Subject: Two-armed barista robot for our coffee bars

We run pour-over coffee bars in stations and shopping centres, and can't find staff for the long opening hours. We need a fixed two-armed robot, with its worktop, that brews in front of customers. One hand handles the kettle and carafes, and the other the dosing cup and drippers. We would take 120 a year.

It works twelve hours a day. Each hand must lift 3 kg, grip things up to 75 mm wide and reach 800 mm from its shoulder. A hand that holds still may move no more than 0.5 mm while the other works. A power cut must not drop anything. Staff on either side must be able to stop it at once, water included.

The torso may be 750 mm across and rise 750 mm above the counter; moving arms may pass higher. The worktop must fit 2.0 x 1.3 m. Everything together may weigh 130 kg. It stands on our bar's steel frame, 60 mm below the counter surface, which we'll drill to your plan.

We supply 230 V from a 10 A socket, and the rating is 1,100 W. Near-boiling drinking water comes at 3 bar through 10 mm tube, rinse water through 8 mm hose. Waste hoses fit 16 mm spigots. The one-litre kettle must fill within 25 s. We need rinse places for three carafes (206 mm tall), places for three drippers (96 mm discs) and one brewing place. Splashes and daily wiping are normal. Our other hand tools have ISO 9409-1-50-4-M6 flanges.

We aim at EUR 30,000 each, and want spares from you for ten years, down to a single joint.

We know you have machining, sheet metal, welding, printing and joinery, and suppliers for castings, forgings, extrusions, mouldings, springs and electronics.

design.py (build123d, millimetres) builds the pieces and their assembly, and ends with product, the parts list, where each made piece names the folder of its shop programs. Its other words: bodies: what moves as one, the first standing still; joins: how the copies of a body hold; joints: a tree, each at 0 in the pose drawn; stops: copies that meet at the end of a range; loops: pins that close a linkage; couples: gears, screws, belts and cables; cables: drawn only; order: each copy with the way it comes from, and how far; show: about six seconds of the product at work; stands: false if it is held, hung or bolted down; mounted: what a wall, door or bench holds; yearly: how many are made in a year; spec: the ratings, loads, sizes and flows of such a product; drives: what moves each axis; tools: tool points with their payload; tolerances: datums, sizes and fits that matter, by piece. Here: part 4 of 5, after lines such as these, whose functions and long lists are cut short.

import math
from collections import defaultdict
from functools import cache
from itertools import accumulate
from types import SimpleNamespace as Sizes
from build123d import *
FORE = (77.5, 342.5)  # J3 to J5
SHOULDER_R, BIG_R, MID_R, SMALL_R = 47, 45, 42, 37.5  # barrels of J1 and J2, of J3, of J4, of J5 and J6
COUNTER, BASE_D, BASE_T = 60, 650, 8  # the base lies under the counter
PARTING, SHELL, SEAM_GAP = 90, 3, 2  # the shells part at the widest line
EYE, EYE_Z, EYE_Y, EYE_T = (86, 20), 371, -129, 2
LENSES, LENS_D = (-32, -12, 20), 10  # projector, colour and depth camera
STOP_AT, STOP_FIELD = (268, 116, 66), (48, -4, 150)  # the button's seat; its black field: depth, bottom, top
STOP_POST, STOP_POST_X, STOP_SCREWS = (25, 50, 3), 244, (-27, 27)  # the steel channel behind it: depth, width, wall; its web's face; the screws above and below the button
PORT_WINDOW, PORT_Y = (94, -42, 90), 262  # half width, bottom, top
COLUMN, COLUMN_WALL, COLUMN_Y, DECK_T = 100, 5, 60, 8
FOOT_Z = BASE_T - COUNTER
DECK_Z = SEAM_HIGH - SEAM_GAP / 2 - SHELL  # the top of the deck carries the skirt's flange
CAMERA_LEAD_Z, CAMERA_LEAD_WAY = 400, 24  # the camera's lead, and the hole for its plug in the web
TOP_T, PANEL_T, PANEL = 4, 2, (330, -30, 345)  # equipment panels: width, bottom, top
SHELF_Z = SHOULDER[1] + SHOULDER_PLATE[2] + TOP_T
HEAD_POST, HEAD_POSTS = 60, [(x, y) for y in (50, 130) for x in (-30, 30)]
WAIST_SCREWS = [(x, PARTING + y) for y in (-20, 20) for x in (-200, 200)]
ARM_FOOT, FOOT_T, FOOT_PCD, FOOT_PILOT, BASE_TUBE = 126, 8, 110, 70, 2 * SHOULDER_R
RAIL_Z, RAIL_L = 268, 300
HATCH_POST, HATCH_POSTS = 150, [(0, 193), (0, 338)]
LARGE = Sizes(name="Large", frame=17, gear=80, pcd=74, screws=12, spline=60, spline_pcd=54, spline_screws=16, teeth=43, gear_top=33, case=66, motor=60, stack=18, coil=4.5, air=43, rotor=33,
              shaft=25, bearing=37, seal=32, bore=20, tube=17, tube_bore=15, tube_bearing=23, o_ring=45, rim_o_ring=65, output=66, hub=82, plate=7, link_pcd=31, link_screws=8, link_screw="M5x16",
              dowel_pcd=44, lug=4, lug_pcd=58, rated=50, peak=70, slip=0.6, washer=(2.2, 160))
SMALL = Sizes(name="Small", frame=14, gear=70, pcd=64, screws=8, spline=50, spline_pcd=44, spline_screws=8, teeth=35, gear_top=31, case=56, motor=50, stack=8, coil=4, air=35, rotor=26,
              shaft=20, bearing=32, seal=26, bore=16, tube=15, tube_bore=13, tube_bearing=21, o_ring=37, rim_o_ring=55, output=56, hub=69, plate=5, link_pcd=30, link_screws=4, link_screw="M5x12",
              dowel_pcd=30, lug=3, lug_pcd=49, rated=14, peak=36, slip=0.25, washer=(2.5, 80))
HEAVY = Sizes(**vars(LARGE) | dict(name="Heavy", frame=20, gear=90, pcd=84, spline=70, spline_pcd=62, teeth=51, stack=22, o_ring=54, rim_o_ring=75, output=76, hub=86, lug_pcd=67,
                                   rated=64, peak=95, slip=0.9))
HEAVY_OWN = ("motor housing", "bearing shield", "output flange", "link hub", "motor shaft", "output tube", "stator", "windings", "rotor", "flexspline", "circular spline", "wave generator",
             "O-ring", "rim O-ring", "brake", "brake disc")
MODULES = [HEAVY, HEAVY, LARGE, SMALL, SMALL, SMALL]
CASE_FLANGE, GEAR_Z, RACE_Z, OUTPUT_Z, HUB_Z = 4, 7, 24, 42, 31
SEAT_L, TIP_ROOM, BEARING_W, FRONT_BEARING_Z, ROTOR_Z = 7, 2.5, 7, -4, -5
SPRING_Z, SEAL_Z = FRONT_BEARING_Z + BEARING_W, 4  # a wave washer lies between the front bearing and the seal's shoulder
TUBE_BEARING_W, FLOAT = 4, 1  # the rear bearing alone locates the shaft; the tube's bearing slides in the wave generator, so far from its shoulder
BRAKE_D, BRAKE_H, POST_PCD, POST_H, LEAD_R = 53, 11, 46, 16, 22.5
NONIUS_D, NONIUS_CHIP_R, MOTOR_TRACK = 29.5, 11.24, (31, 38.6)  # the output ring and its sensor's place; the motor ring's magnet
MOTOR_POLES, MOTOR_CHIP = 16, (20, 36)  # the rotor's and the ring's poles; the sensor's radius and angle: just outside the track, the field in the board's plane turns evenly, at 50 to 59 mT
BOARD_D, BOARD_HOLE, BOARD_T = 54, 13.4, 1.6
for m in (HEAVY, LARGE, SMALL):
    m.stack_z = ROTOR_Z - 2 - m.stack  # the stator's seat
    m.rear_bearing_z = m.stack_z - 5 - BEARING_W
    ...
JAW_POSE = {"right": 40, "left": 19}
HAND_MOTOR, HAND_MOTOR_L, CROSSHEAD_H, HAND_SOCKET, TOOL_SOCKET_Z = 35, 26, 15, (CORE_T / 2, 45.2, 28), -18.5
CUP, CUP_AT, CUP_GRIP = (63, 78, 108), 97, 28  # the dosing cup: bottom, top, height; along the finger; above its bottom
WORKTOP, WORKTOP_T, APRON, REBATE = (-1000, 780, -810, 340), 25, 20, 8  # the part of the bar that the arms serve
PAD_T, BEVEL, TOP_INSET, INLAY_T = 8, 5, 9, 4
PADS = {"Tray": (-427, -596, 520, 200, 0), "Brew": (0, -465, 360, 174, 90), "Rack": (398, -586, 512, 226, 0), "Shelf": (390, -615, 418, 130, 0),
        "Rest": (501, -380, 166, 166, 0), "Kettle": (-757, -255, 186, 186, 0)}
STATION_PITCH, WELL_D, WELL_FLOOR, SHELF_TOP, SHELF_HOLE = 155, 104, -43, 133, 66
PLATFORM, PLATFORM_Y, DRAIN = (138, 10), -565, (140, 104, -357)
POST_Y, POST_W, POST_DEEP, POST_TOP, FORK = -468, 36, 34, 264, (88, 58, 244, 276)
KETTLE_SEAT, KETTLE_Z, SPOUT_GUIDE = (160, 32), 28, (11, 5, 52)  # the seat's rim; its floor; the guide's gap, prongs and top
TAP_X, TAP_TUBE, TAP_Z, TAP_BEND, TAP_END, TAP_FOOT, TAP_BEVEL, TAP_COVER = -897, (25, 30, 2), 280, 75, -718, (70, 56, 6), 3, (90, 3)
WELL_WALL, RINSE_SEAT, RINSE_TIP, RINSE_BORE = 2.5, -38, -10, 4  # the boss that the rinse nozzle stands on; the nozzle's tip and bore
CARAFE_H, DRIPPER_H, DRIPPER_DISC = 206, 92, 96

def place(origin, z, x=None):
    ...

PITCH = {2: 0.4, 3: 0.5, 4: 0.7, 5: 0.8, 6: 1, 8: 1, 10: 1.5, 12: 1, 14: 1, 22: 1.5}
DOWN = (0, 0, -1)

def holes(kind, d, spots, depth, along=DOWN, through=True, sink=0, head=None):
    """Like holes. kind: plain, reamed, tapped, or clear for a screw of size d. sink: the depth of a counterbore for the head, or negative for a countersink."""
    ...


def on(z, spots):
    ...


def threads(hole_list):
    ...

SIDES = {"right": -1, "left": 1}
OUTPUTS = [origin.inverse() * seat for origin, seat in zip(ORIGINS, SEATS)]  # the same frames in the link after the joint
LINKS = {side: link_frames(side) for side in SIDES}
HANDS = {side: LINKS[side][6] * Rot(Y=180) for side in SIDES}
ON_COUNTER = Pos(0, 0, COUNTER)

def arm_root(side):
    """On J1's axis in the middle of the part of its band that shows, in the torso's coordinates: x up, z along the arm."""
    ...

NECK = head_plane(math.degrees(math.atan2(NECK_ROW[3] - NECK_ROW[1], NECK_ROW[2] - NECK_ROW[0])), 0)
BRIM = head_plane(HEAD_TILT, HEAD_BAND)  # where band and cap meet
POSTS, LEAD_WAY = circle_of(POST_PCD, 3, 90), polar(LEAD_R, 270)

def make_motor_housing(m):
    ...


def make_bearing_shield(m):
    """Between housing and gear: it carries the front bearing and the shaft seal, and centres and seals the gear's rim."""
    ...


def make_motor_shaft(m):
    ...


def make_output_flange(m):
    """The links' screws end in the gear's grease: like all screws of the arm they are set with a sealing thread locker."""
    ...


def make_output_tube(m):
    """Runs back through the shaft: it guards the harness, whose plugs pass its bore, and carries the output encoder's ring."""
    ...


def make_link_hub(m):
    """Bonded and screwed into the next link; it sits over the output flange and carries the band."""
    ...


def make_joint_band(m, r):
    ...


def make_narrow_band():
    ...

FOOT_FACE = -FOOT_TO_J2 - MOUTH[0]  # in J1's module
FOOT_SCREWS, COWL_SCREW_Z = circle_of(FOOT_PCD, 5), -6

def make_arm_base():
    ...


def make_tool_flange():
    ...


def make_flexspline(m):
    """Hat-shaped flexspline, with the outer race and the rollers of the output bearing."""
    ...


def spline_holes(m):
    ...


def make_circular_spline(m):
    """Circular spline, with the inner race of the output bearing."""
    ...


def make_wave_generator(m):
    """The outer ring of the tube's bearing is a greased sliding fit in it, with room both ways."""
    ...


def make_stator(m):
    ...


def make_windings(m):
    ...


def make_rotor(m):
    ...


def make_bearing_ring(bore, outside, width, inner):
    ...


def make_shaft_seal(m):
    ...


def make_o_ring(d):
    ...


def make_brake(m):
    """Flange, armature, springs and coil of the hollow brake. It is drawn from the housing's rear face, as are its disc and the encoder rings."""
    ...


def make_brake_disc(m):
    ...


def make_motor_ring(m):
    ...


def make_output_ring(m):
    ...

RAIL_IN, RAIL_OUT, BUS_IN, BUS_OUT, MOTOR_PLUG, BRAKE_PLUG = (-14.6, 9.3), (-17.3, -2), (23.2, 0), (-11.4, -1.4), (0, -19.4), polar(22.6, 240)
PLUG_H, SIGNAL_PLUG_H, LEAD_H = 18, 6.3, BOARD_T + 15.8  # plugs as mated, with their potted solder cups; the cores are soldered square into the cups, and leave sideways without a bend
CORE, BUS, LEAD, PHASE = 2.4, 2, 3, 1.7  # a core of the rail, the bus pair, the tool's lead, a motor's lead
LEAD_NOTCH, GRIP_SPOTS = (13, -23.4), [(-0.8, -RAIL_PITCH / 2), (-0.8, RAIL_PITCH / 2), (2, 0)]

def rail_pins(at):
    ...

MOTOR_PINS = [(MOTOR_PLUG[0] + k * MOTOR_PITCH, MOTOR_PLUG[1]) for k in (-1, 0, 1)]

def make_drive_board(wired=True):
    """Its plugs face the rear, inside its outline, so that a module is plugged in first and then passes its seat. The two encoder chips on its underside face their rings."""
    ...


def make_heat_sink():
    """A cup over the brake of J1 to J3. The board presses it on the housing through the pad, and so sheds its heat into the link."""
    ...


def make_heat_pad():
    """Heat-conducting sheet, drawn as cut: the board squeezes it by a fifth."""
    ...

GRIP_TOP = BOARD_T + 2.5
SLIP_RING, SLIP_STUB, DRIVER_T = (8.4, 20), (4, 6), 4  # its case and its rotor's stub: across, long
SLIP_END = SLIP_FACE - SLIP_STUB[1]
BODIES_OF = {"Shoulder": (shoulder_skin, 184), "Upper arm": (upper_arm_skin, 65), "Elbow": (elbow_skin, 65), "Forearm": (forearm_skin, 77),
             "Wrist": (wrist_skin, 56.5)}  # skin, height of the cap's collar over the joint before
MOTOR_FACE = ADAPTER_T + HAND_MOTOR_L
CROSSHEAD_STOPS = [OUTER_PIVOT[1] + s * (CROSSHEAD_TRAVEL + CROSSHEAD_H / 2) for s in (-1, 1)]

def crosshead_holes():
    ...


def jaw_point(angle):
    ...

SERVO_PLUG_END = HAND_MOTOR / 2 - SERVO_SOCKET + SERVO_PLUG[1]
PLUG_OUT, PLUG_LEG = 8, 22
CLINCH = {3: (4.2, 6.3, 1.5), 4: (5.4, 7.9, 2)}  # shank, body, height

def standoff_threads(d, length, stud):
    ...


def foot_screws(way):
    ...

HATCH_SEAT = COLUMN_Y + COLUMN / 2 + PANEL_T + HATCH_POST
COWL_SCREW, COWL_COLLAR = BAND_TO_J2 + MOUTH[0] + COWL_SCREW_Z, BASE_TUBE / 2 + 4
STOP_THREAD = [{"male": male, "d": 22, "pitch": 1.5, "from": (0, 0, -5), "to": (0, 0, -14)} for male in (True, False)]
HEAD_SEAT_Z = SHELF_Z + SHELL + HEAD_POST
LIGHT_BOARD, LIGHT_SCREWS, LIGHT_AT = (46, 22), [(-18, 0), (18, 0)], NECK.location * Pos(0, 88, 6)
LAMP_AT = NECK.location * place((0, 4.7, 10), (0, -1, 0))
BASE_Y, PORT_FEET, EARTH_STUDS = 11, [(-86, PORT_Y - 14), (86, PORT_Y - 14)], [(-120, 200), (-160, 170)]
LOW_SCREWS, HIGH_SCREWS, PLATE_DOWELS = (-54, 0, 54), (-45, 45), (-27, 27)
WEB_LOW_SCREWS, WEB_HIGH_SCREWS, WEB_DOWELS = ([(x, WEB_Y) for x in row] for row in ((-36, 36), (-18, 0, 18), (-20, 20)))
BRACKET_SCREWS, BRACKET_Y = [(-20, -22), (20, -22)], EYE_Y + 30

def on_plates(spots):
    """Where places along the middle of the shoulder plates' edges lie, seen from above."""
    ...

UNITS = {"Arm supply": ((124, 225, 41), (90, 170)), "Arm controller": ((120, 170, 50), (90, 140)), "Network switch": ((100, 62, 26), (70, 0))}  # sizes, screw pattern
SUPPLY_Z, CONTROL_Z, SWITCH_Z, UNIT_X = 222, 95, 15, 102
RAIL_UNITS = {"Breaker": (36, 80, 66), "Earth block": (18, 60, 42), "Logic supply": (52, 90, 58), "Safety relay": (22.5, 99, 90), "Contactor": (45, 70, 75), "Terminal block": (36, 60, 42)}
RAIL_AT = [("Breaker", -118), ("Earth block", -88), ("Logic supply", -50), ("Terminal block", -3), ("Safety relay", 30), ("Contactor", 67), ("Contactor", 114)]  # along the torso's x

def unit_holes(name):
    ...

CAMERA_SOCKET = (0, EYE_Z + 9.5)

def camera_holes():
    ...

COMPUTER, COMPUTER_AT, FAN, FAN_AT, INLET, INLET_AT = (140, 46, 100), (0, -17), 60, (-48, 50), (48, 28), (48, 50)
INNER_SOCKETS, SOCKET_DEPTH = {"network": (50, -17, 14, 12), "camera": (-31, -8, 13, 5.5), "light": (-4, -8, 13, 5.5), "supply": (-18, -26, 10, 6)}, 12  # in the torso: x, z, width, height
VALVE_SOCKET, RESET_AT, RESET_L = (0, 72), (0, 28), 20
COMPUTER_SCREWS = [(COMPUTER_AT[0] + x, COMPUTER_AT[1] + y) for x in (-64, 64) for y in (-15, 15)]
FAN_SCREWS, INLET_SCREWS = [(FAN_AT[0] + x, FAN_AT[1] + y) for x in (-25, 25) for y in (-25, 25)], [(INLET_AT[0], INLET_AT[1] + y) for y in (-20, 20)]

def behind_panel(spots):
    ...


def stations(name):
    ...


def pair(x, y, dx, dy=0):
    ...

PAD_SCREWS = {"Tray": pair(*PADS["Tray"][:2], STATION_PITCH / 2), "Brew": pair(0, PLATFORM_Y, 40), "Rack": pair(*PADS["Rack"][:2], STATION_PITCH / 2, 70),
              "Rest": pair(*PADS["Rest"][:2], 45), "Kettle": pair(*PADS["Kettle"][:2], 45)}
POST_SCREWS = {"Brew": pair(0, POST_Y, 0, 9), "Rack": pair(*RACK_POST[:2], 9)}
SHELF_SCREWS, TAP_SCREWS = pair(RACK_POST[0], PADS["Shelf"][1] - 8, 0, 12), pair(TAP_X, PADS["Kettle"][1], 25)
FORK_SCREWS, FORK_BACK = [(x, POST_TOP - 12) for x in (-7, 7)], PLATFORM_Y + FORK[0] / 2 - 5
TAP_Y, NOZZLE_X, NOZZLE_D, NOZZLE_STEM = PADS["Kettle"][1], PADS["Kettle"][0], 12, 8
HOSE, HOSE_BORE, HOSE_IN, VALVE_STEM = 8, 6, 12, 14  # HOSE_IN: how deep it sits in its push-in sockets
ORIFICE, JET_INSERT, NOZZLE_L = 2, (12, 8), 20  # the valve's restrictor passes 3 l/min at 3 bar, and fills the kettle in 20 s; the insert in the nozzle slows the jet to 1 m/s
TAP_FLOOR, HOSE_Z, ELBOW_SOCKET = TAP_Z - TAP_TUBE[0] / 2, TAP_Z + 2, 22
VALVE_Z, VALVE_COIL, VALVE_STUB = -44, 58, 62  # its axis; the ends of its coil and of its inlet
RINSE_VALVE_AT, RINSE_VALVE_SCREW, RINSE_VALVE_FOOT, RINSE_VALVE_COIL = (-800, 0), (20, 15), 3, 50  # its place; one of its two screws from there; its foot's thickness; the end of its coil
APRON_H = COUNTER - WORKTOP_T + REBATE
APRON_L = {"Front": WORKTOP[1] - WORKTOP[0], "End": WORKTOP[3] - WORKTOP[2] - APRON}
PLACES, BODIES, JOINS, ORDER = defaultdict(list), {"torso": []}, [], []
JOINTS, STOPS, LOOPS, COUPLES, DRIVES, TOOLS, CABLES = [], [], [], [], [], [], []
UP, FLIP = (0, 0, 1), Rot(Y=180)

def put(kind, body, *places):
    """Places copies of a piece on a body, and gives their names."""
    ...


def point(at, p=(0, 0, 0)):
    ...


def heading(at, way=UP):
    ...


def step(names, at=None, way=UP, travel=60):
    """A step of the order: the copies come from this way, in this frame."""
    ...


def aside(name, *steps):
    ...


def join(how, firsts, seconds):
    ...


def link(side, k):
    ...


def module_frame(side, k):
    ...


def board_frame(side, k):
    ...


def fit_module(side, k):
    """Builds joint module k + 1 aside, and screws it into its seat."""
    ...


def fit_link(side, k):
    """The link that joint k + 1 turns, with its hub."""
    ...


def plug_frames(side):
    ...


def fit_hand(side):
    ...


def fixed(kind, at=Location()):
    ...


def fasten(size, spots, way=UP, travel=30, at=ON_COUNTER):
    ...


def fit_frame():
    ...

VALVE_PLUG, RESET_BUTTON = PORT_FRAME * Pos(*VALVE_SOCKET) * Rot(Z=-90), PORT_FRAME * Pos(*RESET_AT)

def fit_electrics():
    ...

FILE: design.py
def fit_stops():
    for side, s in SIDES.items():
        at = place((s * STOP_AT[0], *STOP_AT[1:]), (s, 0, 0), (0, 1, 0))
        stop = aside(side + " stop", step(fixed(side.title() + " stop bezel")), step(fixed("Stop button", at), at, travel=30), step(fixed("Stop contacts", at), at, DOWN, 40))
        ORDER.extend([step(stop, at, travel=40), fasten("4.2x13", [(s * (STOP_POST_X - STOP_POST[2]), STOP_AT[1], STOP_AT[2] + u) for u in STOP_SCREWS], (-s, 0, 0))])


def fit_shells():
    ORDER.append(step(fixed("Rear skirt"), ON_COUNTER, (0, 1, 0), 250))
    ORDER.extend([step(fixed("Front skirt"), ON_COUNTER, (0, -1, 0), 400), fasten("M4x10", on(FOOT_Z + SHELL, foot_screws(-1) + foot_screws(1)), travel=15), fasten("M4x10", on(DECK_Z + SHELL, WAIST_SCREWS))])
    ORDER.extend([step(fixed("Hatch"), ON_COUNTER, (0, 1, 0), 90), fasten("M4x10", [(x, HATCH_SEAT + 3, z) for x, z in HATCH_POSTS], (0, 1, 0), 40)])
    chest, back, baffle, eye = fixed("Chest"), fixed("Back"), fixed("Vent baffle"), place((0, EYE_Y, EYE_Z), (0, -1, 0), (1, 0, 0))
    window, glasses = fixed("Eye window", eye), sum((fixed("Eye glass", eye * Pos(x, 0)) for x in LENSES), [])
    join("glue", chest + glasses, window)
    join("glue", baffle, back)
    window = aside("Eye window", step(window), step(glasses, eye, travel=10))
    for name, shell, way, more in (("Chest", chest, -1, [step(window, ON_COUNTER, (0, -1, 0), 30)]), ("Back", back, 1, [step(baffle, ON_COUNTER, (0, -1, 0), 200)])):
        bracket = fixed(name + " bracket")
        join("glue", bracket, shell)
        ORDER.append({"put": aside(name, step(shell), step(bracket, ON_COUNTER, (0, -way, 0), 200), *more), "path": [[0, 0, 2.2], [0, 26 * way, 0], [0, 0, -2.1], [0, 280 * way, 0]]})
    band, cap, lamp = fixed("Head band"), fixed("Head cap"), fixed("Status lamp", LAMP_AT * Pos(0, 0, -1))
    join("snap", cap, band)
    join("glue", lamp, band)
    head = aside("Head", step(band), step(lamp, LAMP_AT, DOWN, 15), step(fixed("Light board", LIGHT_AT), LIGHT_AT), fasten("2.2x6.5", on(BOARD_T, LIGHT_SCREWS), at=ON_COUNTER * LIGHT_AT))
    ORDER.extend([step(put("Head post", "torso", *(ON_COUNTER * Pos(*p, SHELF_Z + SHELL) for p in HEAD_POSTS)), ON_COUNTER, travel=120), step(head, ON_COUNTER),
                  fasten("M4x8", on(HEAD_SEAT_Z + 3, HEAD_POSTS), travel=60), step(cap, BRIM.location, travel=30)])


def fit_arm_base(side):
    at = module_frame(side, 0)
    ORDER.extend([step(put("Arm base", "torso", at), at), fasten("M5x20", on(FOOT_FACE + FOOT_T, FOOT_SCREWS), at=at)])
    fit_module(side, 0)


def fit_arm(side):
    root, cowl, trim = ON_COUNTER * arm_root(side), fixed(side.title() + " cowl"), fixed(side.title() + " cowl trim")
    join("glue", trim, cowl)
    ORDER.append(step(aside(side + " cowl", step(cowl), step(trim, root, travel=120)), root, travel=150))
    ORDER.append(fasten("M3x10", [(0, -SIDES[side] * COWL_COLLAR, COWL_SCREW)], (0, -SIDES[side], 0), 45, root))
    for k in range(5):
        fit_link(side, k)
        fit_module(side, k + 1)
    fit_hand(side)


def fit_station():
    """The worktop is fitted out on the bench, and pushed round the skirt from the front."""
    x0, x1, y0, y1 = WORKTOP
    top, z, up = fixed("Worktop"), APRON_H / 2 - COUNTER, lambda names, travel=70: step(names, ON_COUNTER, travel=travel)
    aprons = fixed("Front apron", Pos((x0 + x1) / 2, y0 + APRON / 2, z))
    for x in (x0 + APRON / 2, x1 - APRON / 2):
        aprons += fixed("End apron", Pos(x, y1 - APRON_L["End"] / 2, z) * Rot(Z=90))
    join("glue", aprons, top)
    pads = {name: fixed(name + " pad") for name in PADS}
    inlays = {name: fixed(name + " inlay") for name in ("Tray", "Rack", "Rest", "Shelf")}
    wells, cup = sum((fixed("Well", Pos(*p)) for p in stations("Tray")), []), fixed("Drain cup")
    rinsers = []
    for well, p in zip(wells, stations("Tray")):
        jet, feed = fixed("Rinse nozzle", Pos(*p, RINSE_SEAT)), fixed("Hose elbow", Pos(*p, RINSE_SEAT - WELL_WALL) * Rot(X=180))
        rinsers += aside(well + " rinser", step([well]), step(jet, ON_COUNTER, travel=20), step(feed, ON_COUNTER, DOWN, 20))
    stage, seat = fixed("Platform", Pos(0, PLATFORM_Y)), fixed("Kettle seat", Pos(*PADS["Kettle"][:2]))
    funnels = sum((fixed("Drip funnel", Pos(*p)) for p in stations("Rack")), [])
    for names, name in (*((inlays[name], name) for name in ("Tray", "Rest", "Shelf")), (wells, "Tray"), (funnels, "Rack"), (cup + stage, "Brew"), (seat, "Kettle")):
        join("glue", names, pads[name])
    join("rests", inlays["Rack"], pads["Rack"])
    tube, foot, end, hose, valve = fixed("Tap tube"), fixed("Tap foot"), fixed("Tap end"), fixed("Tap hose"), fixed("Water valve", Pos(TAP_X, TAP_Y))
    elbow, spout = (fixed(kind, Pos(NOZZLE_X, TAP_Y, TAP_FLOOR + z)) for kind, z in (("Hose elbow", TAP_TUBE[2]), ("Tap nozzle", 0)))
    insert = fixed("Jet insert", Pos(NOZZLE_X, TAP_Y, TAP_FLOOR - NOZZLE_L))
    join("press", insert, spout)
    join("weld", foot, tube)
    join("press", hose, elbow + valve)
    join("glue", end, tube)
    tap = aside("Tap", step(tube), step(foot, ON_COUNTER, DOWN, 20), {"put": hose, "in_place": "threaded"}, step(elbow, ON_COUNTER, (1, 0, 0), 70), step(spout, ON_COUNTER, DOWN, 20),
                step(insert, ON_COUNTER, DOWN, 20), step(end, ON_COUNTER, (1, 0, 0), 100))
    fork = fixed("Brew fork", Pos(0, PLATFORM_Y))
    stand = aside("Brew stand", step(fixed("Brew post")), step(fork, ON_COUNTER, (0, -1, 0), 20), fasten("M4x16", [(x, FORK_BACK - 6, z) for x, z in FORK_SCREWS], (0, -1, 0)))
    from_below = lambda size, spots: [step(put("Worktop washer", "torso", *(ON_COUNTER * Pos(*p, 1 - WORKTOP_T) for p in spots)), ON_COUNTER, DOWN, 20), fasten(size, on(1 - WORKTOP_T, spots), DOWN, 50)]
    station = aside("Station", step(top), step(aprons[:1], ON_COUNTER, DOWN), step(aprons[1:], ON_COUNTER, DOWN), up(sum((pads[name] for name in PAD_SCREWS), [])), up(tap),
                    *from_below("M5x30", sum(PAD_SCREWS.values(), TAP_SCREWS)), step(valve, ON_COUNTER, DOWN, 50),
                    step(fixed("Rinse stop valve", Pos(*RINSE_VALVE_AT)), ON_COUNTER, DOWN, 50),
                    fasten("4.2x13", on(-WORKTOP_T - RINSE_VALVE_FOOT, pair(*RINSE_VALVE_AT, *RINSE_VALVE_SCREW)), DOWN, 50),
                    up(inlays["Tray"] + inlays["Rest"] + cup + stage + seat + funnels + fixed("Post plinth"), 80), *(up([rinser], 80) for rinser in rinsers), up(inlays["Rack"]),
                    up(stand), up(fixed("Rack post")), *from_below("M5x45", POST_SCREWS["Rack"]), *from_below("M5x50", POST_SCREWS["Brew"]), up(pads["Shelf"]),
                    fasten("M4x12", on(SHELF_TOP - 4.2, SHELF_SCREWS)), up(inlays["Shelf"]))
    ORDER.append(step(station, ON_COUNTER, (0, -1, 0), 650))
    ware = lambda kinds, at: sum((fixed(kind, at) for kind in kinds), [])
    for at, under, path in [(Pos(*p, WELL_FLOOR + CARAFE_H) * FLIP, [well], [[0, 0, 100]]) for p, well in list(zip(stations("Tray"), wells))[1:]] + [
            (Pos(0, PLATFORM_Y, PAD_T + PLATFORM[1]), stage, [[0, 0, 2], [0, -150, 0]])]:
        carafe = ware(("Carafe", "Carafe collar", "Carafe tie", "Carafe bead"), at)
        join("rests", carafe[:1], under)
        ORDER.append({"put": carafe, "path": path})
    for at, under in [(Pos(*p, SHELF_TOP + INLAY_T), inlays["Shelf"]) for p in stations("Shelf")[:2]] + [(Pos(0, PLATFORM_Y, FORK[3]), fork)]:
        dripper = ware(("Dripper disc", "Dripper"), at)
        join("rests", dripper[:1], under)
        ORDER.append(up(dripper, 20))


def fit_ware_in_hand():
    """The tapered cup hangs between the left fingers, and the kettle stands on its seat between the right ones."""
    cup = HANDS["left"] * Pos(CUP_GRIP, 0, jaw_point(JAW_POSE["left"])[1] + CUP_AT) * Rot(Y=-90)
    kettle = ON_COUNTER * Pos(*PADS["Kettle"][:2], KETTLE_Z)
    for kind, name, side, at, lift, more in (("Dosing cup", "cup", "left", cup, 60, []), ("Kettle", "kettle", "right", kettle, 25, [[0, -200, 0]])):
        ORDER.append({"put": put(kind, name, at), "path": [list(Vector(heading(at)) * lift), *more]})
        JOINTS.append({"name": name, "type": "slide", "on": link(side, 6), "moves": name, "at": point(at), "axis": heading(at), "range": [0, lift], "loose": True})


fit_frame()
fit_stops()
fit_electrics()
for arm in SIDES:
    fit_arm_base(arm)
fit_shells()
for arm in SIDES:
    fit_arm(arm)
fit_station()
fit_ware_in_hand()


# Mains 220 to 240 V, 10 A: inlet (switch, fuse, filter) -> residual-current breaker -> two arm supplies and the logic supply, by leads of 1 mm2.
#   Earth, 1.5 mm2: inlet -> its own stud on the base plate; a second stud -> earth block, which grips the rail -> each of the three supplies. The inlet's can earths the port panel.
# Arm rails, 24 V 21 A each: supply -> contactor 1 -> contactor 2 -> controller, whose brake chopper so stays with the drives when the contactors open.
#   It feeds two branches of 2 mm2, each behind a slow 15 A fuse that guards leads and XT30 plugs (15 A, 30 A at peak), and keeps their sum within 445 W, or 18.5 A, so that the mains draw stays within the rating:
#   one to J1's board, the other through J1's tube to J2's, and on from board to board. An RS-485 pair runs beside it from the controller to every board.
#   Each board drives its motor (MR30 plug; 14 A, 21 A peak at J1 and J2; 11 and 15 A at J3; 3 and 8 A further out) and its brake (0.2 A, behind a 0.5 A fuse).
#   It reads the motor's ring, and the output's absolute ring; at J1, J4 and J6 it stores the turn whenever the brake closes or the rail sags.
#   The leads are loose, fine-stranded cores. They twist over the whole length from one board's grip to the next one's clamp: 230 at J1, 360 at J4.
#   J6's board feeds the gripper's servo (24 V, RS-485) through a 2 A fuse, the slip ring (three ways each for plus and minus, two for the bus), the flange's socket and the loop.
#   Both M8 sockets are screwed in with their tails free. The flange's tail then meets the slip ring's in a keyed in-line plug in the flange's bore; the gripper's is plugged into the servo.
# Logic rail, 24 V 4 A: logic supply -> fused terminal block -> computer, network switch, both controllers, safety relay and fan.
# The two stop buttons lie in series on both channels of the safety relay. Its instant contacts open the controllers' stop inputs and the supply of the tap's valve, which is looped on to the rinse stop valve (24 V 0.3 A each):
#   the water stops, the arms slow down and their brakes close. Half a second later it drops both contactors. Only the reset button, in series with their mirror contacts, starts it again.
# The right controller doses the water over RS-485, by the valve's flow meter and thermometer, through the socket in the port panel.
# By the sockets in its inner end the computer talks to the controllers through the switch, and feeds camera and light board with 5 V by USB.
def cable(d, finish, *stations):
    """stations: (body, frame, point, heading)."""
    CABLES.append({"d": d, "finish": finish + " plastic", "through": [[body, point(at, p), heading(at, way)] for body, at, p, way in stations]})


# The harness's way through each link: (point, heading, the way in which its three leads lie apart).
# A service loop makes each lead at least 35 longer than the taut way to its seat's mouth, so that a module is plugged in outside and the slack is pushed back with it.
X, Y, Z = (1, 0, 0), (0, 1, 0), (0, 0, 1)
WAYS = [[((6, 14, -84), (0, 0.2, 1), X), ((8, 4, -60), (0, -1, 0.5), X), ((9, -32, -52), (0, -1, 0.6), X)],
        [((0, 94, 16), UP, X), ((0, 94, 82), UP, X), ((0, 70, 105), (0, -1, 0), X), ((0, 25, 100), (0, -1, -0.1), X), ((4, -18, 128), (0.2, -0.2, 1), X), ((20, 2, 172), (0.3, -0.1, 1), X),
         ((18, -36, 218), (0.3, -0.3, 1), X), ((32, -43, 242), (0.7, -0.1, 1), X)],
        [((14, 87, -13.5), (1, 0, -1), (1, 0, 1)), ((60, 86, -58), (1, 0, -1), (1, 0, 1)), ((FORE[0], 79, -90), (0, -0.5, -1), X), ((FORE[0], 64, -101), (0, -1, 0), X),
         ((FORE[0], 52, -84), (0, -0.2, 1), X), ((FORE[0] - 2, 39, -65), (-0.1, -1, 0.2), X)],
        [((0, 11, 156), (0, 1, -0.4), (-1, 0, 0)), ((13, 24, 153), X, Y), ((26, 6, 152), (0, -1, 0), X), ((13, -29, 142), (-0.5, -1, -0.6), X), ((2, -51, 118), (-0.1, -0.65, -1), X),
         ((0, -70, 82), (0, -0.3, -1), X), ((-4, -76, 52), (-0.1, -0.1, -1), X)],
        [((12, 36, 0), X, Z), ((33, 36.5, -4), (1, 0, -0.4), Z), ((49, 30, -8), (1, -0.7, 0.4), (-0.4, 0, 1)), ((53, 24, 4), (-0.2, -0.2, 1), (-1, -0.5, 0)), ((47, 25, 20), (0, 0, 1), (-1, -1, 0))]]
HARNESS = [(CORE, "red"), (CORE, "black"), (BUS, "grey")]


def going_out(side, k, lane):
    """From a board's plug over to the grip in its hole. lane: 0 and 1 are the rail's cores, 2 the bus."""
    at, body = board_frame(side, k), link(side, k)
    if lane == 2:
        return [(body, at, (*BUS_OUT, BOARD_T + SIGNAL_PLUG_H), UP), (body, at, (-4.45, -0.65, LEAD_H), X), (body, at, (*GRIP_SPOTS[2], BOARD_T + SIGNAL_PLUG_H), DOWN)]
    x, y = rail_pins(RAIL_OUT)[lane]
    return [(body, at, (x + 2.6, y, LEAD_H), X), (body, at, (*GRIP_SPOTS[lane], GRIP_TOP), DOWN)]


def coming_in(side, k, lane):
    """Over the board and through the clamp to its plug; the bus goes straight down into its own."""
    at, body = board_frame(side, k), link(side, k)
    if lane == 2:
        return [(body, at, (BUS_IN[0] + 6.5, BUS_IN[1], BOARD_T + SIGNAL_PLUG_H + 6.5), (-1, 0, 0))] * bool(k) + [(body, at, (*BUS_IN, BOARD_T + SIGNAL_PLUG_H), DOWN)]
    x, y = rail_pins(RAIL_IN)[lane]
    return [(body, at, (u, y, LEAD_H), (-1, 0, 0)) for u in (12 if k else -4, x + 2.6)]


def onward(side, k, lane):
    """From the grip through the joint's tube and the next link to the next board."""
    (way, body), frame, shift = (WAYS[k], link(side, k + 1)), LINKS[side][k + 1], LANES[k][lane] * (CORE + 0.2)
    first = Vector(way[0][2]).normalized() * shift
    return [(link(side, k), board_frame(side, k), (*GRIP_SPOTS[lane], -4), DOWN), (body, frame, OUTPUTS[k].position + Plane(OUTPUTS[k]).z_dir * (OUTPUT_Z + 1) + first, Plane(OUTPUTS[k]).z_dir),
            *((body, frame, Vector(p) + Vector(apart).normalized() * shift, h) for p, h, apart in way), *coming_in(side, k + 1, lane)]


LANES = [(0, 1, -1), (0, 1, -1), (0, -1, 1), (0, -1, 1), (0, 1, -1)]

def wire_arm(side):
    for k, m in enumerate(MODULES):
        at, board, body, rim = module_frame(side, k), board_frame(side, k), link(side, k), LEAD_NOTCH[1] - 1.9
        for finish, (u, v), (x, y) in zip(("red", "yellow", "blue"), ((1.05, -0.6), (0, 1.2), (-1.05, -0.6)), MOTOR_PINS):
            cable(PHASE, finish, *((body, at * Pos(u, v), (*LEAD_WAY, z), DOWN) for z in (m.stack_z - m.coil, m.rear_z - 4)),
                  *((body, board, (x, rim, z), UP) for z in (0, LEAD_H - 5.2)), (body, board, (x, rim + 5.2, LEAD_H), Y))
        for finish, s in (("red", -1), ("black", 1)):
            x, y = BRAKE_PLUG[0] + s * 0.45, BRAKE_PLUG[1] - s * 0.25
            cable(1, finish, (body, at, (5.2, s * 0.55 - 24.6, m.rear_z - BRAKE_H), DOWN), (body, board, (-5.2, s * 0.55 - 24.6, BOARD_T + SIGNAL_PLUG_H), UP),
                  (body, board, ((x - 5.2) / 2, (y - 24.6) / 2, BOARD_T + SIGNAL_PLUG_H + 4), (-1, 0.9, 0)), (body, board, (x, y, BOARD_T + SIGNAL_PLUG_H), DOWN))
    for k in range(5):
        for lane, (d, finish) in enumerate(HARNESS):
            if k or lane == 2:
                cable(d, finish, *going_out(side, k, lane), *onward(side, k, lane))
    hand, body, (near, far), board = HANDS[side], link(side, 6), plug_frames(side), board_frame(side, 5)
    cable(BUS, "black", *going_out(side, 5, 2), (link(side, 5), board, (*GRIP_SPOTS[2], GRIP_TOP), DOWN))
    cable(LEAD, "black", (body, board, (0, 0, SLIP_END), DOWN), (body, hand, (0, 0, TOOL_SOCKET_Z - 10), UP), (body, hand, (0, 10, TOOL_SOCKET_Z), Y), (body, near, (0, 0, -8), UP))
    cable(5, "black", (body, near, (PLUG_LEG, 0, PLUG_OUT), X), (body, hand, (-62, 50, 5), UP), (body, far, (PLUG_LEG, 0, PLUG_OUT), (-1, 0, 0)))
    (x, y, z), inward = HAND_SOCKET, (0, -1, 0)
    for k, finish in enumerate(("red", "black", "white", "blue")):  # the tail's slack lies in the lid's window
        way = [((x, y - 8), inward), ((1.5, y - 12.5), (-1, 0, 0)), ((-6, y - 12.5), (-1, 0, 0)), ((-10, y - 16.5), inward), ((-6, y - 20.5), X), ((2.5, y - 20.5), X), ((x, SERVO_PLUG_END), inward)]
        cable(1, finish, *((body, hand, (*p, z + 1.2 * (k - 1.5)), h) for p, h in way))


def wire(d, finish, *points, rest=()):
    """A cable in the torso, from corner to corner of its way; each bend is rounded to four diameters."""
    points, stations = [Vector(p) for p in points], []
    for k, (a, b) in enumerate(zip(points, points[1:])):
        way = (b - a).normalized()
        cuts = [4 * d * math.tan(math.radians(way.get_angle(other)) / 2) if other else 0 for other in (k and a - points[k - 1], k + 2 < len(points) and points[k + 2] - b)]
        ends = [a + way * cuts[0], b - way * cuts[1]]
        stations += [("torso", ON_COUNTER, p, way) for p in (ends if (ends[1] - ends[0]).dot(way) > 2 else [(ends[0] + ends[1]) / 2])]
    cable(d, finish, *stations, *rest)


BREAKER, EARTH, LOGIC, FUSES, RELAY, FIRST, SECOND = range(len(RAIL_AT))
MAINS, RAIL, EARTH_CORE, SIGNAL = 6, 6, 3, 2.5  # two cores of 1 mm2 in a sheath; a pair of 2.5 mm2; 1.5 mm2; a control lead


def terminal(index, end, dx, y, z=None):
    """On the top (1) or the bottom (-1) of a unit on the rail, and the corner at the height z before it."""
    name, x = RAIL_AT[index]
    return [(x + dx, y, RAIL_Z + end * RAIL_UNITS[name][1] / 2)] + [(x + dx, y, z)] * bool(z)


def rail_link(d, finish, first, second, end, y, z):
    wire(d, finish, *terminal(first[0], end, first[1], y, z), *terminal(second[0], end, second[1], y, z)[::-1])


def edge_of(name, z, end):
    return z + end * UNITS[name][0][1] / 2


def wire_mains():
    inlet, supply = PORT_Y + PANEL_T - 55, edge_of("Arm supply", SUPPLY_Z, -1)
    wire(MAINS, "black", (-INLET_AT[0], inlet, 50), (-INLET_AT[0], 180, 50), (-178, 172, 50), (-178, 172, 300), (-178, 140, 336), *terminal(BREAKER, 1, 8, 140, 336)[::-1])
    lugs = [(x + 16, y, FOOT_Z + 2.8) for x, y in EARTH_STUDS]
    wire(EARTH_CORE, "green", (-62, inlet, 50), (-62, 192, 50), (-86, 200, 50), (-86, 200, lugs[0][2]), lugs[0])
    wire(EARTH_CORE, "green", lugs[1], (-112, 170, lugs[1][2]), (-100, 190, 0), (-92, 190, 200), (-92, 176, 328), *terminal(EARTH, 1, -4, 134, 328)[::-1])
    rail_link(EARTH_CORE, "green", (EARTH, 4), (LOGIC, -8), 1, 122, 328)
    rail_link(MAINS, "black", (BREAKER, 12), (LOGIC, -6), -1, 149, 198)
    for (dx, y), x, front, low, to in (((-12, 126), -182, -12, 84, -130), ((0, 140), -194, -22, 70, 60)):
        wire(MAINS, "black", *terminal(BREAKER, -1, dx, y, 202), (x, y, 202), (x, front, 202), (x, front, low), (to, front, low), (to, front, supply))
    for (dx, y), x, lanes, low, to in (((-4, 118), -172, [-3], 94, -120), ((4, 133), -204, [-30, -6], 78, 72)):
        wire(EARTH_CORE, "green", *terminal(EARTH, -1, dx, y, 216), (x, y, 216), (x, lanes[0], 216), (x, lanes[0], low), *((to, lane, low) for lane in lanes), (to, lanes[-1], supply))


def wire_rails():
    supply, top = edge_of("Arm supply", SUPPLY_Z, -1), edge_of("Arm controller", CONTROL_Z, 1)
    for start, front, low, x, (dx, y) in ((130, -12, 84, 182, (12, 124)), (-64, -4, 58, 194, (-12, 136))):
        wire(RAIL, "red", (start, front, supply), (start, front, low), (x, front, low), (x, front, 207), (x, y, 207), *terminal(FIRST, -1, dx, y, 207)[::-1])
    for dx, y in ((-12, 124), (12, 136)):
        rail_link(RAIL, "red", (FIRST, dx - 1), (SECOND, dx + 1), 1, y, 330)
    wire(RAIL, "red", *terminal(SECOND, -1, 12, 158), (RAIL_AT[SECOND][1] + 12, 158, top))
    wire(RAIL, "red", *terminal(SECOND, -1, -12, 158, 206), (-70, 158, 206), (-70, 158, top))
    for side, s in SIDES.items():
        root = ON_COUNTER.inverse() * board_frame(side, 0)
        foot = HEAVY.board_z - FOOT_FACE
        leads = [(HARNESS[lane], GRIP_SPOTS[lane], [(link(side, 0), board_frame(side, 0), (*GRIP_SPOTS[lane], GRIP_TOP), DOWN), *onward(side, 0, lane)]) for lane in (0, 1)]
        leads += [(HARNESS[lane], spot, coming_in(side, 0, lane)) for lane, spot in enumerate([(8, y) for _, y in rail_pins(RAIL_IN)] + [BUS_IN])]
        for k, ((d, finish), spot, rest) in enumerate(leads):
            behind = point(root, (*spot, 0))[1] - point(root)[1]
            y, inward = 159 - 3 * k, [point(root, (*spot, z)) for z in (foot + 32 - 0.7 * behind, LEAD_H + 12)]
            wire(d, finish, (s * 146, y, top), (s * 146, y, 192), (s * 168, y, 192), (s * 168, y, 310), (s * 120, y, 400), (s * 30, y - 30, 440), (inward[0][0], inward[0][1] + 30, inward[0][2]), *inward, rest=rest)


def wire_controls():
    top, bottom, switch = edge_of("Arm controller", CONTROL_Z, 1), edge_of("Arm controller", CONTROL_Z, -1), edge_of("Network switch", SWITCH_Z, -1)
    back, plugged = PORT_Y - 12, lambda name, y: [(INNER_SOCKETS[name][0], v, INNER_SOCKETS[name][1]) for v in (PORT_Y - COMPUTER[2] + SOCKET_DEPTH, y)]
    rail_link(3, "red", (LOGIC, 16), (FUSES, -6), 1, 122, 326)
    rail_link(SIGNAL, "red", (FUSES, 10), (RELAY, -6), 1, 132, 329)
    for index, dx, y in ((FIRST, -6, 156), (SECOND, 6, 150)):  # coil and mirror contact
        rail_link(3, "blue", (RELAY, dx), (index, 0), 1, y, 331)
    # The logic rail: both controllers, computer, switch, fan
    for dx, y, to in ((-15, 119, -52), (15, 119, 46)):
        wire(SIGNAL, "red", *terminal(FUSES, -1, dx, y, 199), (to, y, 199), (to, y, top))
    wire(SIGNAL, "red", *terminal(FUSES, -1, -15, 138), *plugged("supply", 138)[::-1])
    wire(SIGNAL, "red", *terminal(FUSES, -1, -10, 126, -40), (UNIT_X - 24, 126, -40), (UNIT_X - 24, -4, -40), (UNIT_X - 24, -4, switch))
    for finish, dx, z in (("red", 10, 30), ("black", 15, 38)):
        wire(SIGNAL, finish, *terminal(FUSES, -1, dx, 138, 130 + z), (RAIL_AT[FUSES][1] + dx, 190, 130 + z), (90 + dx, 205, 92 + z), (90 + dx, back, z + 28), (90 + dx, back, z), (FAN / 2 - FAN_AT[0], back, z))
    # The stop circuit: both buttons, both controllers' stop inputs, the reset button and the valve's supply
    for s in SIDES.values():
        wire(3, "yellow", (s * (STOP_AT[0] - 42), *STOP_AT[1:]), (s * 208, *STOP_AT[1:]), (s * 208, 140, 120), (s * 190, 172, 236), (s * 150, 214, 300), (s * 120, 214, 346 - 3 * s), (RAIL_AT[RELAY][1] + 6 * s, 214, 346 - 3 * s),
             *terminal(RELAY, 1, 6 * s, 168, 346 - 3 * s)[::-1])
    for dx, y, to in ((-8, 144, -48), (8, 144, 62)):
        wire(SIGNAL, "yellow", *terminal(RELAY, -1, dx, y, 202 if to < 0 else 196), (to, y, 202 if to < 0 else 196), (to, y, top))
    reset, socket, plug = point(RESET_BUTTON, (0, 0, -RESET_L)), point(VALVE_PLUG, (0, 0, -8)), point(VALVE_PLUG, (PLUG_LEG, 0, PLUG_OUT))
    for finish, dx in (("yellow", -1.3), ("blue", 1.3)):
        wire(1.6, finish, *terminal(RELAY, -1, 6 + dx, 170, 150), (12 + dx, 214, 100), (12 + dx, 214, reset[2]), (dx, 226, reset[2]), (dx, *reset[1:]))
    wire(SIGNAL, "red", *terminal(RELAY, -1, -6, 170, 160), (1.5, 228, 120), (1.5, 228, socket[2]), (1.5, *socket[1:]))
    wire(SIGNAL, "grey", (-100, 156, top), (-100, 156, 192), (-100, 200, 192), (-1.5, 228, 120), (-1.5, 228, socket[2]), (-1.5, *socket[1:]))
    wire(5, "black", plug, (0, plug[1], 20), (0, 350, 0), (-110, 365, VALVE_Z), (TAP_X, 300, VALVE_Z), (TAP_X, TAP_Y + VALVE_COIL, VALVE_Z))
    x, y = RINSE_VALVE_AT
    wire(SIGNAL, "black", (TAP_X + 8, TAP_Y + VALVE_COIL, VALVE_Z), (TAP_X + 8, y - 160, VALVE_Z), (x, y - 110, VALVE_Z), (x, y - RINSE_VALVE_COIL, VALVE_Z))
    # Network and USB
    for x, y, dx in ((UNIT_X + 24, 140, 24), (-UNIT_X, 120, 8)):
        wire(4, "blue", (x, y, bottom), (x, y, -45), *([(UNIT_X + dx, y, -45)] if x < 0 else []), (UNIT_X + dx, -4, -45), (UNIT_X + dx, -4, switch))
    wire(4, "blue", *plugged("network", 128), (UNIT_X + 40, 128, -38), (UNIT_X + 40, -4, -38), (UNIT_X + 40, -4, switch))
    camera = (CAMERA_SOCKET[0], BRACKET_Y, CAMERA_SOCKET[1])
    wire(4, "black", *plugged("camera", 132), (-31, 132, 40), (-31, 172, 110), (-146, 196, 170), (-146, 196, 330), *on(CAMERA_LEAD_Z, [(-60, 170), (0, 150), (0, -40)]), (0, -66, camera[2]), camera)
    light, hole = point(LIGHT_AT, (0, 8, BOARD_T)), NECK.location * Pos(0, 175)
    wire(3, "black", *plugged("light", 136), (-4, 136, 40), (-22, 180, 110), (-142, 203, 170), (-142, 203, 330), (-60, 182, 420), (-60, 182, 570), point(hole, (0, 0, -25)), point(hole, (0, 0, 15)), point(LIGHT_AT, (0, 36, 15)), point(LIGHT_AT, (0, 8, 15)), light)
    for finish, s in (("black", -1), ("blue", 1)):
        leg = min((point(LAMP_AT, (x, 0, -5)) for x in (-1.25, 1.25)), key=lambda p: -s * p[0])
        wire(1, finish, point(LIGHT_AT, (1.8 * s, -8, BOARD_T)), point(LIGHT_AT, (1.8 * s, -25, 5)), Vector(leg) + NECK.y_dir * 15, leg)


for arm in SIDES:
    wire_arm(arm)
wire_mains()
wire_rails()
wire_controls()


def both(right, left):
    return {f"{side} J{k + 1}": angle for side, angles in zip(SIDES, (right, left)) for k, angle in enumerate(angles)}


REST, LIFTED, OVER_DRIPPER, TIPPED = [0] * 6, [-19, -4, -1, -44, -15, 34], [-21, 25, -14, -65, 1, 55], [-21, 25, -14, -65, 1, 180]
CARRIED = [[0, -15, 28, -6, 5, -14], [1, -36, 51, -8, 4, -16], [44, -60, 67, -9, -40, -20], [109, -51, 62, 24, -97, -69], [125, 16, 60, 70, -37, -114]]
POURING = [134, 23, 57, 78, -32, -158]
RAISED = [-3, -5, 5, 1, 2, 2]
SHOW = [{"move": both(REST, LIFTED) | {"right grip": -9.4}, "seconds": 1.6, "light": True}, {"move": both(RAISED, LIFTED), "seconds": 0.4},
        *({"move": both(right, left), "seconds": 0.75} for right, left in zip(CARRIED, (OVER_DRIPPER, TIPPED, OVER_DRIPPER, LIFTED, REST))),
        {"move": both(POURING, REST), "seconds": 1.2}, {"move": both(CARRIED[-1], REST), "seconds": 0.7}]


# ---- The pieces
ALUMINIUM, STEEL, STAINLESS, WHITE, SATIN = "aluminium 6061-T6", "mild steel S235", "stainless steel 304", "#f4f4f2 paint", "aluminium"
MADE = [
    (ALUMINIUM, SATIN, [f"{m.name} {kind}" for m in (HEAVY, LARGE, SMALL) for kind in HEAVY_OWN[:4]] + ["Heat sink"]),
    ("rubber EPDM", "white rubber", ["Grip pad"]),
    ("silicone", "grey rubber", ["Heat pad", "Slip ring driver"]),
    ("PA12", "white plastic", ["Lead clamp"]),
    ("PA12 V0", "white plastic", ["Vent baffle"]),
    (ALUMINIUM, SATIN, ["Shoulder band", "Large band", "Forearm band", "Wrist band", "Narrow band", "Arm base", "Tool flange", "Shoulder plate", "Shoulder web", "Brew post", "Post plinth", "Brew fork", "Rack post", *(name + " pad" for name in PADS)]),
    ("stainless steel 420", "stainless steel", ["Heavy motor shaft", "Large motor shaft", "Small motor shaft"]),
    (STAINLESS, "stainless steel", ["Heavy output tube", "Large output tube", "Small output tube", "Tap tube", "Tap foot", "Tap nozzle", "Rinse nozzle"]),
    (ALUMINIUM, "black anodised aluminium", ["Gripper adapter", "Outer knuckle", "Inner link", "Finger carrier"]),
    ("brass C360", "brass", ["Crosshead"]),
    ("aluminium A356", WHITE, [name + " body" for name in BODIES_OF]),
    ("PA12", WHITE, [*(name + " cap" for name in BODIES_OF), "Cup finger", "Kettle finger", "Kettle seat"]),
    ("PA12 V0", WHITE, ["Left cowl", "Right cowl", "Head cap", "Chest bracket", "Back bracket", "Hatch"]),
    ("acetal (POM)", "white plastic", ["Gripper cover"]),
    ("ABS", "white plastic", ["Well"]),
    ("ABS", "black plastic", ["Drip funnel"]),
    ("PA12 V0", "black paint", ["Left cowl trim", "Right cowl trim", "Left stop bezel", "Right stop bezel", "Head band"]),
    ("PA12", "black paint", ["Drain cup", "Tap end"]),
    ("ABS V0", WHITE, ["Front skirt", "Rear skirt", "Chest", "Back"]),
    ("acrylic", "#101014 plastic", ["Eye window"]),
    ("acrylic", "white plastic", ["Tray inlay", "Rack inlay", "Rest inlay", "Shelf inlay"]),
    (ALUMINIUM, WHITE, ["Platform", "Gripper core", "Gripper lid"]),
    (STEEL, "dark grey paint", ["Base plate", "Column", "Deck", "Top plate", "Stop post"]),
    ("galvanised steel DX51D", "zinc steel", ["Front panel", "Rear panel", "Port panel", "Camera bracket"]),
    ("FR4", "green plastic", ["Drive board", "Light board"]),
    ("plywood with poplar core", "ash", ["Worktop"]),
    ("ash", "ash", ["Front apron", "End apron"]),
]
PIECES = {name: {"folder": name.lower().replace(" ", "_"), "material": material, "finish": finish} for material, finish, names in MADE for name in names}
PIECES["Crosshead"]["threads"] = threads(crosshead_holes())


def bought(name, what, grams, material, finish, hole_list=(), **more):
    PIECES[name] = {"bought": what, "grams": grams, "material": material, "finish": finish, **({"threads": threads(hole_list)} if hole_list else {}), **more}


def male(d, z0, z1):
    return [{"male": True, "d": d, "pitch": PITCH[d], "from": (0, 0, z0), "to": (0, 0, z1)}]


for m, average, peak, torque, weights in ((HEAVY, 64, 107, 1, (395, 325, 90, 175, 70, 100)), (LARGE, 51, 70, 0.8, (330, 180, 60, 139, 70, 85)), (SMALL, 14, 36, 0.25, (240, 125, 45, 42, 45, 28))):
    gear = f"hollow strain wave reducer, high-torque series, size {m.frame}, 100 to 1, {average} N m average, {peak} N m peak, with sealed crossed-roller output bearing"
    stator = f"frameless brushless motor stator {m.motor} x {m.stack}, 24 V, {torque} N m"
    for (kind, what, material, finish), grams in zip((
            ("flexspline", gear, "steel", "blackened steel"), ("circular spline", gear, "steel", "steel"), ("wave generator", gear, "steel", "steel"), ("stator", stator, "steel", "steel"),
            ("windings", stator, "copper", "copper"), ("rotor", f"frameless brushless motor rotor with {MOTOR_POLES} magnets, bore {m.rotor}, {m.stack + 4} long", "steel", "blackened steel")), weights):
        bought(f"{m.name} {kind}", what, grams, material, finish, spline_holes(m) if kind == "circular spline" else ())
    PIECES |= {f"{m.name} {kind}": {"bought": f"ORING {d}x1"} for kind, d in (("O-ring", m.o_ring), ("rim O-ring", m.rim_o_ring))}
    brake = f"spring-applied hollow pin brake with slipping star wheel, {BRAKE_D} x {BRAKE_H}, bore {m.shaft - 1}, 24 V 5 W, {m.slip} N m"
    bought(f"{m.name} brake", brake, 90 if m is SMALL else 85, "steel", "zinc steel")
    bought(f"{m.name} brake disc", brake, 14, "steel", "blackened steel")
for m, bearing, small_bearing in ((LARGE, 6805, 6703), (SMALL, 6804, 6702)):
    for ring in ("inner", "outer"):
        PIECES[f"{m.name} bearing {ring} ring"] = {"bought": f"BEARING {bearing}"}
        bought(f"{m.name} tube bearing {ring} ring", f"sealed thin-section ball bearing {small_bearing}-2RS, {m.tube} x {m.tube_bearing} x {TUBE_BEARING_W}", 1.3 if ring == "inner" else 3, "steel", "steel")
    bought(f"{m.name} wave washer", f"split wave washer that clings in a bearing seat of {m.bearing}, {m.washer[0]} high free, {m.washer[1]} N at {SEAL_Z - SPRING_Z}", 1, "spring steel", "blackened steel")
    bought(f"{m.name} shaft seal", f"radial shaft seal {m.shaft} x {m.seal} x 4", 2, "rubber NBR", "black rubber")
    bought(f"{m.name} motor encoder ring", f"neodymium magnet ring {MOTOR_TRACK[0]} x {MOTOR_TRACK[1]} x 3, magnetised axially with {MOTOR_POLES} poles, on a stainless hub of bore {m.shaft - 2}", 10, "steel", "blackened steel")
    bought(f"{m.name} output encoder ring", f"absolute two-track nonius magnet disc, 32 and 31 pole pairs, {NONIUS_D} across, on a hub of bore {m.tube - 0.3}", 5, "steel", "blackened steel")
bought("Lead grip", f"slit rubber strain-relief bush for three leads, for a hole of {BOARD_HOLE}", 0.8, "rubber EPDM", "black rubber")
bought("Slip ring bush", f"rubber bush with collar, bore {SLIP_RING[0] - 0.2:.1f}, for a hole of {BOARD_HOLE}", 0.5, "rubber EPDM", "black rubber")
for half, grams in (("case", 3), ("rotor", 1)):
    bought("Slip ring " + half, f"capsule slip ring {SLIP_RING[0]} x {SLIP_RING[1]}, eight ways of 1 A, 24 V, gold contacts", grams, "PA6", "black plastic")

CAP_SCREWS = [(2, 4), (3, 6), (3, 8), (3, 10), (3, 12), (3, 20), (3, 25), (3, 30), (4, 6), (4, 8), (4, 10), (4, 12), (4, 16), (5, 10), (5, 12), (5, 16), (5, 20), (5, 30), (5, 45), (5, 50), (6, 12), (6, 20)]
PIECES |= {f"Screw M{d}x{length}": {"bought": f"ISO4762 M{d}x{length}"} for d, length in CAP_SCREWS}
PIECES |= {"Screw M4x16 button": {"bought": "ISO7380 M4x16"}, "Nut M4": {"bought": "ISO4032 M4"}, "Status lamp": {"bought": "LED 3", "finish": "#2050ff plastic"}}
PIECES["Screw M4x12 countersunk"] = {"bought": "ISO10642 M4x12"}
PIECES |= {"Screw " + size: {"bought": "TAPPING " + size} for size in ("2.2x6.5", "4.2x13")}
PIECES |= {name: {"bought": "ISO2338 " + name.split()[1]} for name in ("Dowel 5x10", "Dowel 6x12", "Pin 4x22", "Pin 4x24")}
bought("Board post", f"male-female hexagon standoff M3 x {POST_H} + 6, 5.5 across flats, brass", 3.3, "brass", "brass", threads=standoff_threads(3, POST_H, 6))
bought("Head post", f"male-female hexagon standoff M4 x {HEAD_POST} + 8, 7 across flats, brass", 21, "brass", "brass", threads=standoff_threads(4, HEAD_POST, 8))
bought("Hatch post", f"male-female hexagon standoff M4 x {HATCH_POST} + 8, 7 across flats, brass", 53, "brass", "brass", threads=standoff_threads(4, HATCH_POST, 8))
HAND_SERVO = "geared servo motor 35 x 35, 24 V 25 W, 0.36 N m at 540 rpm, with driver, encoder, side socket, thrust bearing and lead screw M6 x 1"
bought("Gripper motor", HAND_SERVO, 185, "steel", "blackened steel")
bought("Lead screw", HAND_SERVO, 13, "steel", "steel", threads=male(6, MOTOR_FACE, CROSSHEAD_STOPS[1] + 3))
bought("Angled plug", "M8 panel socket with keyed angled plug, 4 poles, 3 A", 9, "PA6", "black plastic", threads=male(8, 0, -8))
PIECES |= {f"Clinch nut M{d}": {"bought": f"CLINCH M{d}"} for d in CLINCH} | {"Socket nut": {"bought": "ISO4035 M8x1"}}
bought("Worktop washer", "large washer ISO 7093, 5.3 x 15 x 1.2", 1.5, "stainless steel", "stainless steel")
bought("Water valve", "dosing solenoid valve for drinking water to 100 C, closed at rest, with flow restrictor 3 l/min at 3 bar, flow meter and thermometer, 24 V 7 W, RS-485, supply looped through to a second valve, stem M14 x 1 with push-in socket for hose 8", 320,
       "stainless steel", "stainless steel", threads=male(VALVE_STEM, 0, TAP_FOOT[2]))
bought("Rinse stop valve", "solenoid valve for drinking water, closed at rest, for continuous duty, passage 6, 24 V 7 W, with two push-in sockets for hose 8", 270, "stainless steel", "stainless steel")
bought("Tap hose", "PTFE hose 8 x 6 for drinking water, to 200 C and 10 bar", 18, "PTFE", "white plastic", flexible=True)
bought("Hose elbow", "push-in elbow for hose 8, female M12 x 1 with sealing ring, for drinking water to 100 C and 10 bar", 28, "stainless steel", "stainless steel",
       holes("tapped", NOZZLE_D, [(0, 0, 0)], NOZZLE_STEM - 1, UP))
PIECES["Tap nozzle"]["threads"] = male(NOZZLE_D, NOZZLE_STEM, TAP_TUBE[2])
PIECES["Rinse nozzle"]["threads"] = male(NOZZLE_D, -NOZZLE_STEM, -WELL_WALL)
bought("Jet insert", f"laminar jet insert {JET_INSERT[0]} x {JET_INSERT[1]}, push-in, for drinking water to 100 C", 3, "stainless steel", "stainless steel")
bought("Servo plug", "keyed crimp plug with friction lock, 4 poles at 1.5, 24 V 2 A", 0.3, "PA6", "white plastic")
bought("Arm supply", "enclosed power supply with terminal cover, 100 to 240 V in, 24 V 21 A 500 W out, current limited", 1200, "aluminium", "aluminium", unit_holes("Arm supply"))
bought("Arm controller", "six-axis motion controller, 24 V, RS-485 and Ethernet, two stop inputs, brake chopper 27 V 200 W, two outputs with 15 A blade fuses", 900, "aluminium", "dark grey paint", unit_holes("Arm controller"))
bought("Network switch", "five-port network switch, 24 V 3 W", 200, "steel", "dark grey paint", unit_holes("Network switch"))
bought("Rail", f"top-hat rail EN 60715 35 x 7.5, {RAIL_L} long", 100, "steel", "zinc steel")
for name, what, grams in (("Breaker", "residual-current circuit breaker, two poles, 250 V 10 A, 30 mA", 220), ("Earth block", "earth terminals with a foot that grips the rail, six ways", 45),
                          ("Logic supply", "rail power supply, 100 to 240 V in, 24 V 4 A 100 W out", 270),
                          ("Safety relay", "two-channel safety relay, 24 V, monitored reset, three instant contacts and two delayed by 0.5 s", 180),
                          ("Contactor", "two-pole contactor 32 A with mirror contact, coil 24 V", 350), ("Terminal block", "fused terminal block, 24 V, six ways", 90)):
    bought(name, what, grams, "PA6", "light grey plastic")
bought("Eye glass", f"coated glass window {LENS_D} x {EYE_T}", 0.4, "glass", "clear")
bought("Camera", "colour and depth camera, USB, 5 V 3 W", 75, "aluminium", "black paint", camera_holes())
bought("Computer", "fanless host computer, 24 V 45 W, with two network, one video and four USB sockets in front, and supply, network and two USB sockets behind", 1000, "aluminium", "black paint", behind_panel(COMPUTER_SCREWS))
bought("Fan", "fan 60 x 25, 24 V 2 W", 60, "PBT-GF30", "black plastic", behind_panel(FAN_SCREWS))
bought("Earth lug", "earth ring terminal M4 with toothed lock washer", 2, "brass", "brass")
bought("Mains inlet", "IEC C14 inlet with switch, fuse, filter and insulating boot, 250 V 10 A", 90, "PA6", "black plastic")
bought("Reset button", "push button M12 x 1 with nut, one make contact, 24 V 2 A", 8, "PA6", "#2050ff plastic", threads=male(12, 0, -12))
PIECES["Reset nut"] = {"bought": "ISO4035 M12x1"}
bought("Stop button", "emergency stop button, 22 mm, latching", 30, "PA6", "#c8201c plastic", threads=STOP_THREAD[:1])
bought("Stop contacts", "contact block with lock nut, two break contacts, 24 V 3 A", 25, "PA6", "black plastic", threads=STOP_THREAD[1:])
for name, what, grams, material, finish in (
        ("Kettle", "gooseneck kettle, 1 litre", 550, "stainless steel", "chrome"), ("Dosing cup", "dosing cup", 130, "stainless steel", "stainless steel"),
        ("Carafe", "glass carafe with wooden collar", 220, "glass", "clear"), ("Carafe collar", "glass carafe with wooden collar", 40, "beech", "cherry"),
        ("Carafe tie", "glass carafe with wooden collar", 5, "leather", "#5a2018 rubber"), ("Carafe bead", "glass carafe with wooden collar", 1, "beech", "cherry"),
        ("Dripper", "glass dripper on a disc", 130, "glass", "clear"), ("Dripper disc", "glass dripper on a disc", 45, "PP", "white plastic")):
    bought(name, what, grams, material, finish, prop=True)

# Shoulder plates and web each stand on two round dowels, so the deck's holes for them are held closely
TOLERANCES = {"Deck": {"features": [{"at": at, "position": 0.08} for at in on(DECK_Z - DECK_T / 2, on_plates(PLATE_DOWELS) + WEB_DOWELS)]}}


def copies(kind, piece):
    return [at * piece for at in PLACES[kind]]


if __name__ == "__main__":
    assembly = Compound(children=[
        *copies("Large motor housing", make_motor_housing(LARGE)),  # Large motor housing
        *copies("Large bearing shield", make_bearing_shield(LARGE)),  # Large bearing shield
        *copies("Large motor shaft", make_motor_shaft(LARGE)),  # Large motor shaft
        *copies("Large output flange", make_output_flange(LARGE)),  # Large output flange
        *copies("Large output tube", make_output_tube(LARGE)),  # Large output tube
        *copies("Large link hub", make_link_hub(LARGE)),  # Large link hub
        *copies("Large stator", make_stator(LARGE)),  # Large stator
        *copies("Large windings", make_windings(LARGE)),  # Large windings
        *copies("Large rotor", make_rotor(LARGE)),  # Large rotor
        *copies("Large flexspline", make_flexspline(LARGE)),  # Large flexspline
        *copies("Large circular spline", make_circular_spline(LARGE)),  # Large circular spline
        *copies("Large wave generator", make_wave_generator(LARGE)),  # Large wave generator
        *copies("Large brake", make_brake(LARGE)),  # Large brake
        *copies("Large brake disc", make_brake_disc(LARGE)),  # Large brake disc
        *copies("Large shaft seal", make_shaft_seal(LARGE)),  # Large shaft seal
        *copies("Large O-ring", make_o_ring(LARGE.o_ring)),  # Large O-ring
        *copies("Large rim O-ring", make_o_ring(LARGE.rim_o_ring)),  # Large rim O-ring
        *copies("Large motor encoder ring", make_motor_ring(LARGE)),  # Large motor encoder ring
        *copies("Large output encoder ring", make_output_ring(LARGE)),  # Large output encoder ring
        *copies("Large bearing inner ring", make_bearing_ring(LARGE.shaft, LARGE.bearing, BEARING_W, True)),  # Large bearing inner ring
        *copies("Large tube bearing inner ring", make_bearing_ring(LARGE.tube, LARGE.tube_bearing, TUBE_BEARING_W, True)),  # Large tube bearing inner ring
        *copies("Large bearing outer ring", make_bearing_ring(LARGE.shaft, LARGE.bearing, BEARING_W, False)),  # Large bearing outer ring
        *copies("Large tube bearing outer ring", make_bearing_ring(LARGE.tube, LARGE.tube_bearing, TUBE_BEARING_W, False)),  # Large tube bearing outer ring
        *copies("Small motor housing", make_motor_housing(SMALL)),  # Small motor housing
        *copies("Small bearing shield", make_bearing_shield(SMALL)),  # Small bearing shield
        *copies("Small motor shaft", make_motor_shaft(SMALL)),  # Small motor shaft
        *copies("Small output flange", make_output_flange(SMALL)),  # Small output flange
        *copies("Small output tube", make_output_tube(SMALL)),  # Small output tube
        *copies("Small link hub", make_link_hub(SMALL)),  # Small link hub
        *copies("Small stator", make_stator(SMALL)),  # Small stator
        *copies("Small windings", make_windings(SMALL)),  # Small windings
        *copies("Small rotor", make_rotor(SMALL)),  # Small rotor
        *copies("Small flexspline", make_flexspline(SMALL)),  # Small flexspline
        *copies("Small circular spline", make_circular_spline(SMALL)),  # Small circular spline
        *copies("Small wave generator", make_wave_generator(SMALL)),  # Small wave generator
        *copies("Small brake", make_brake(SMALL)),  # Small brake
        *copies("Small brake disc", make_brake_disc(SMALL)),  # Small brake disc
        *copies("Small shaft seal", make_shaft_seal(SMALL)),  # Small shaft seal
        *copies("Small O-ring", make_o_ring(SMALL.o_ring)),  # Small O-ring
        *copies("Small rim O-ring", make_o_ring(SMALL.rim_o_ring)),  # Small rim O-ring
        *copies("Small motor encoder ring", make_motor_ring(SMALL)),  # Small motor encoder ring
        *copies("Small output encoder ring", make_output_ring(SMALL)),  # Small output encoder ring
        *copies("Small bearing inner ring", make_bearing_ring(SMALL.shaft, SMALL.bearing, BEARING_W, True)),  # Small bearing inner ring
        *copies("Small tube bearing inner ring", make_bearing_ring(SMALL.tube, SMALL.tube_bearing, TUBE_BEARING_W, True)),  # Small tube bearing inner ring

        *copies("Small bearing outer ring", make_bearing_ring(SMALL.shaft, SMALL.bearing, BEARING_W, False)),  # Small bearing outer ring
        *copies("Small tube bearing outer ring", make_bearing_ring(SMALL.tube, SMALL.tube_bearing, TUBE_BEARING_W, False)),  # Small tube bearing outer ring
        *copies("Large band", make_joint_band(LARGE, BIG_R)),  # Large band
        *copies("Forearm band", make_joint_band(SMALL, MID_R)),  # Forearm band
        *copies("Wrist band", make_joint_band(SMALL, SMALL_R)),  # Wrist band
        *copies("Narrow band", make_narrow_band()),  # Narrow band
        *copies("Arm base", make_arm_base()),  # Arm base
        *copies("Tool flange", make_tool_flange()),  # Tool flange
        *copies("Drive board", make_drive_board()),  # Drive board
        *copies("Heat sink", make_heat_sink()),  # Heat sink
        *copies("Heat pad", make_heat_pad()),  # Heat pad
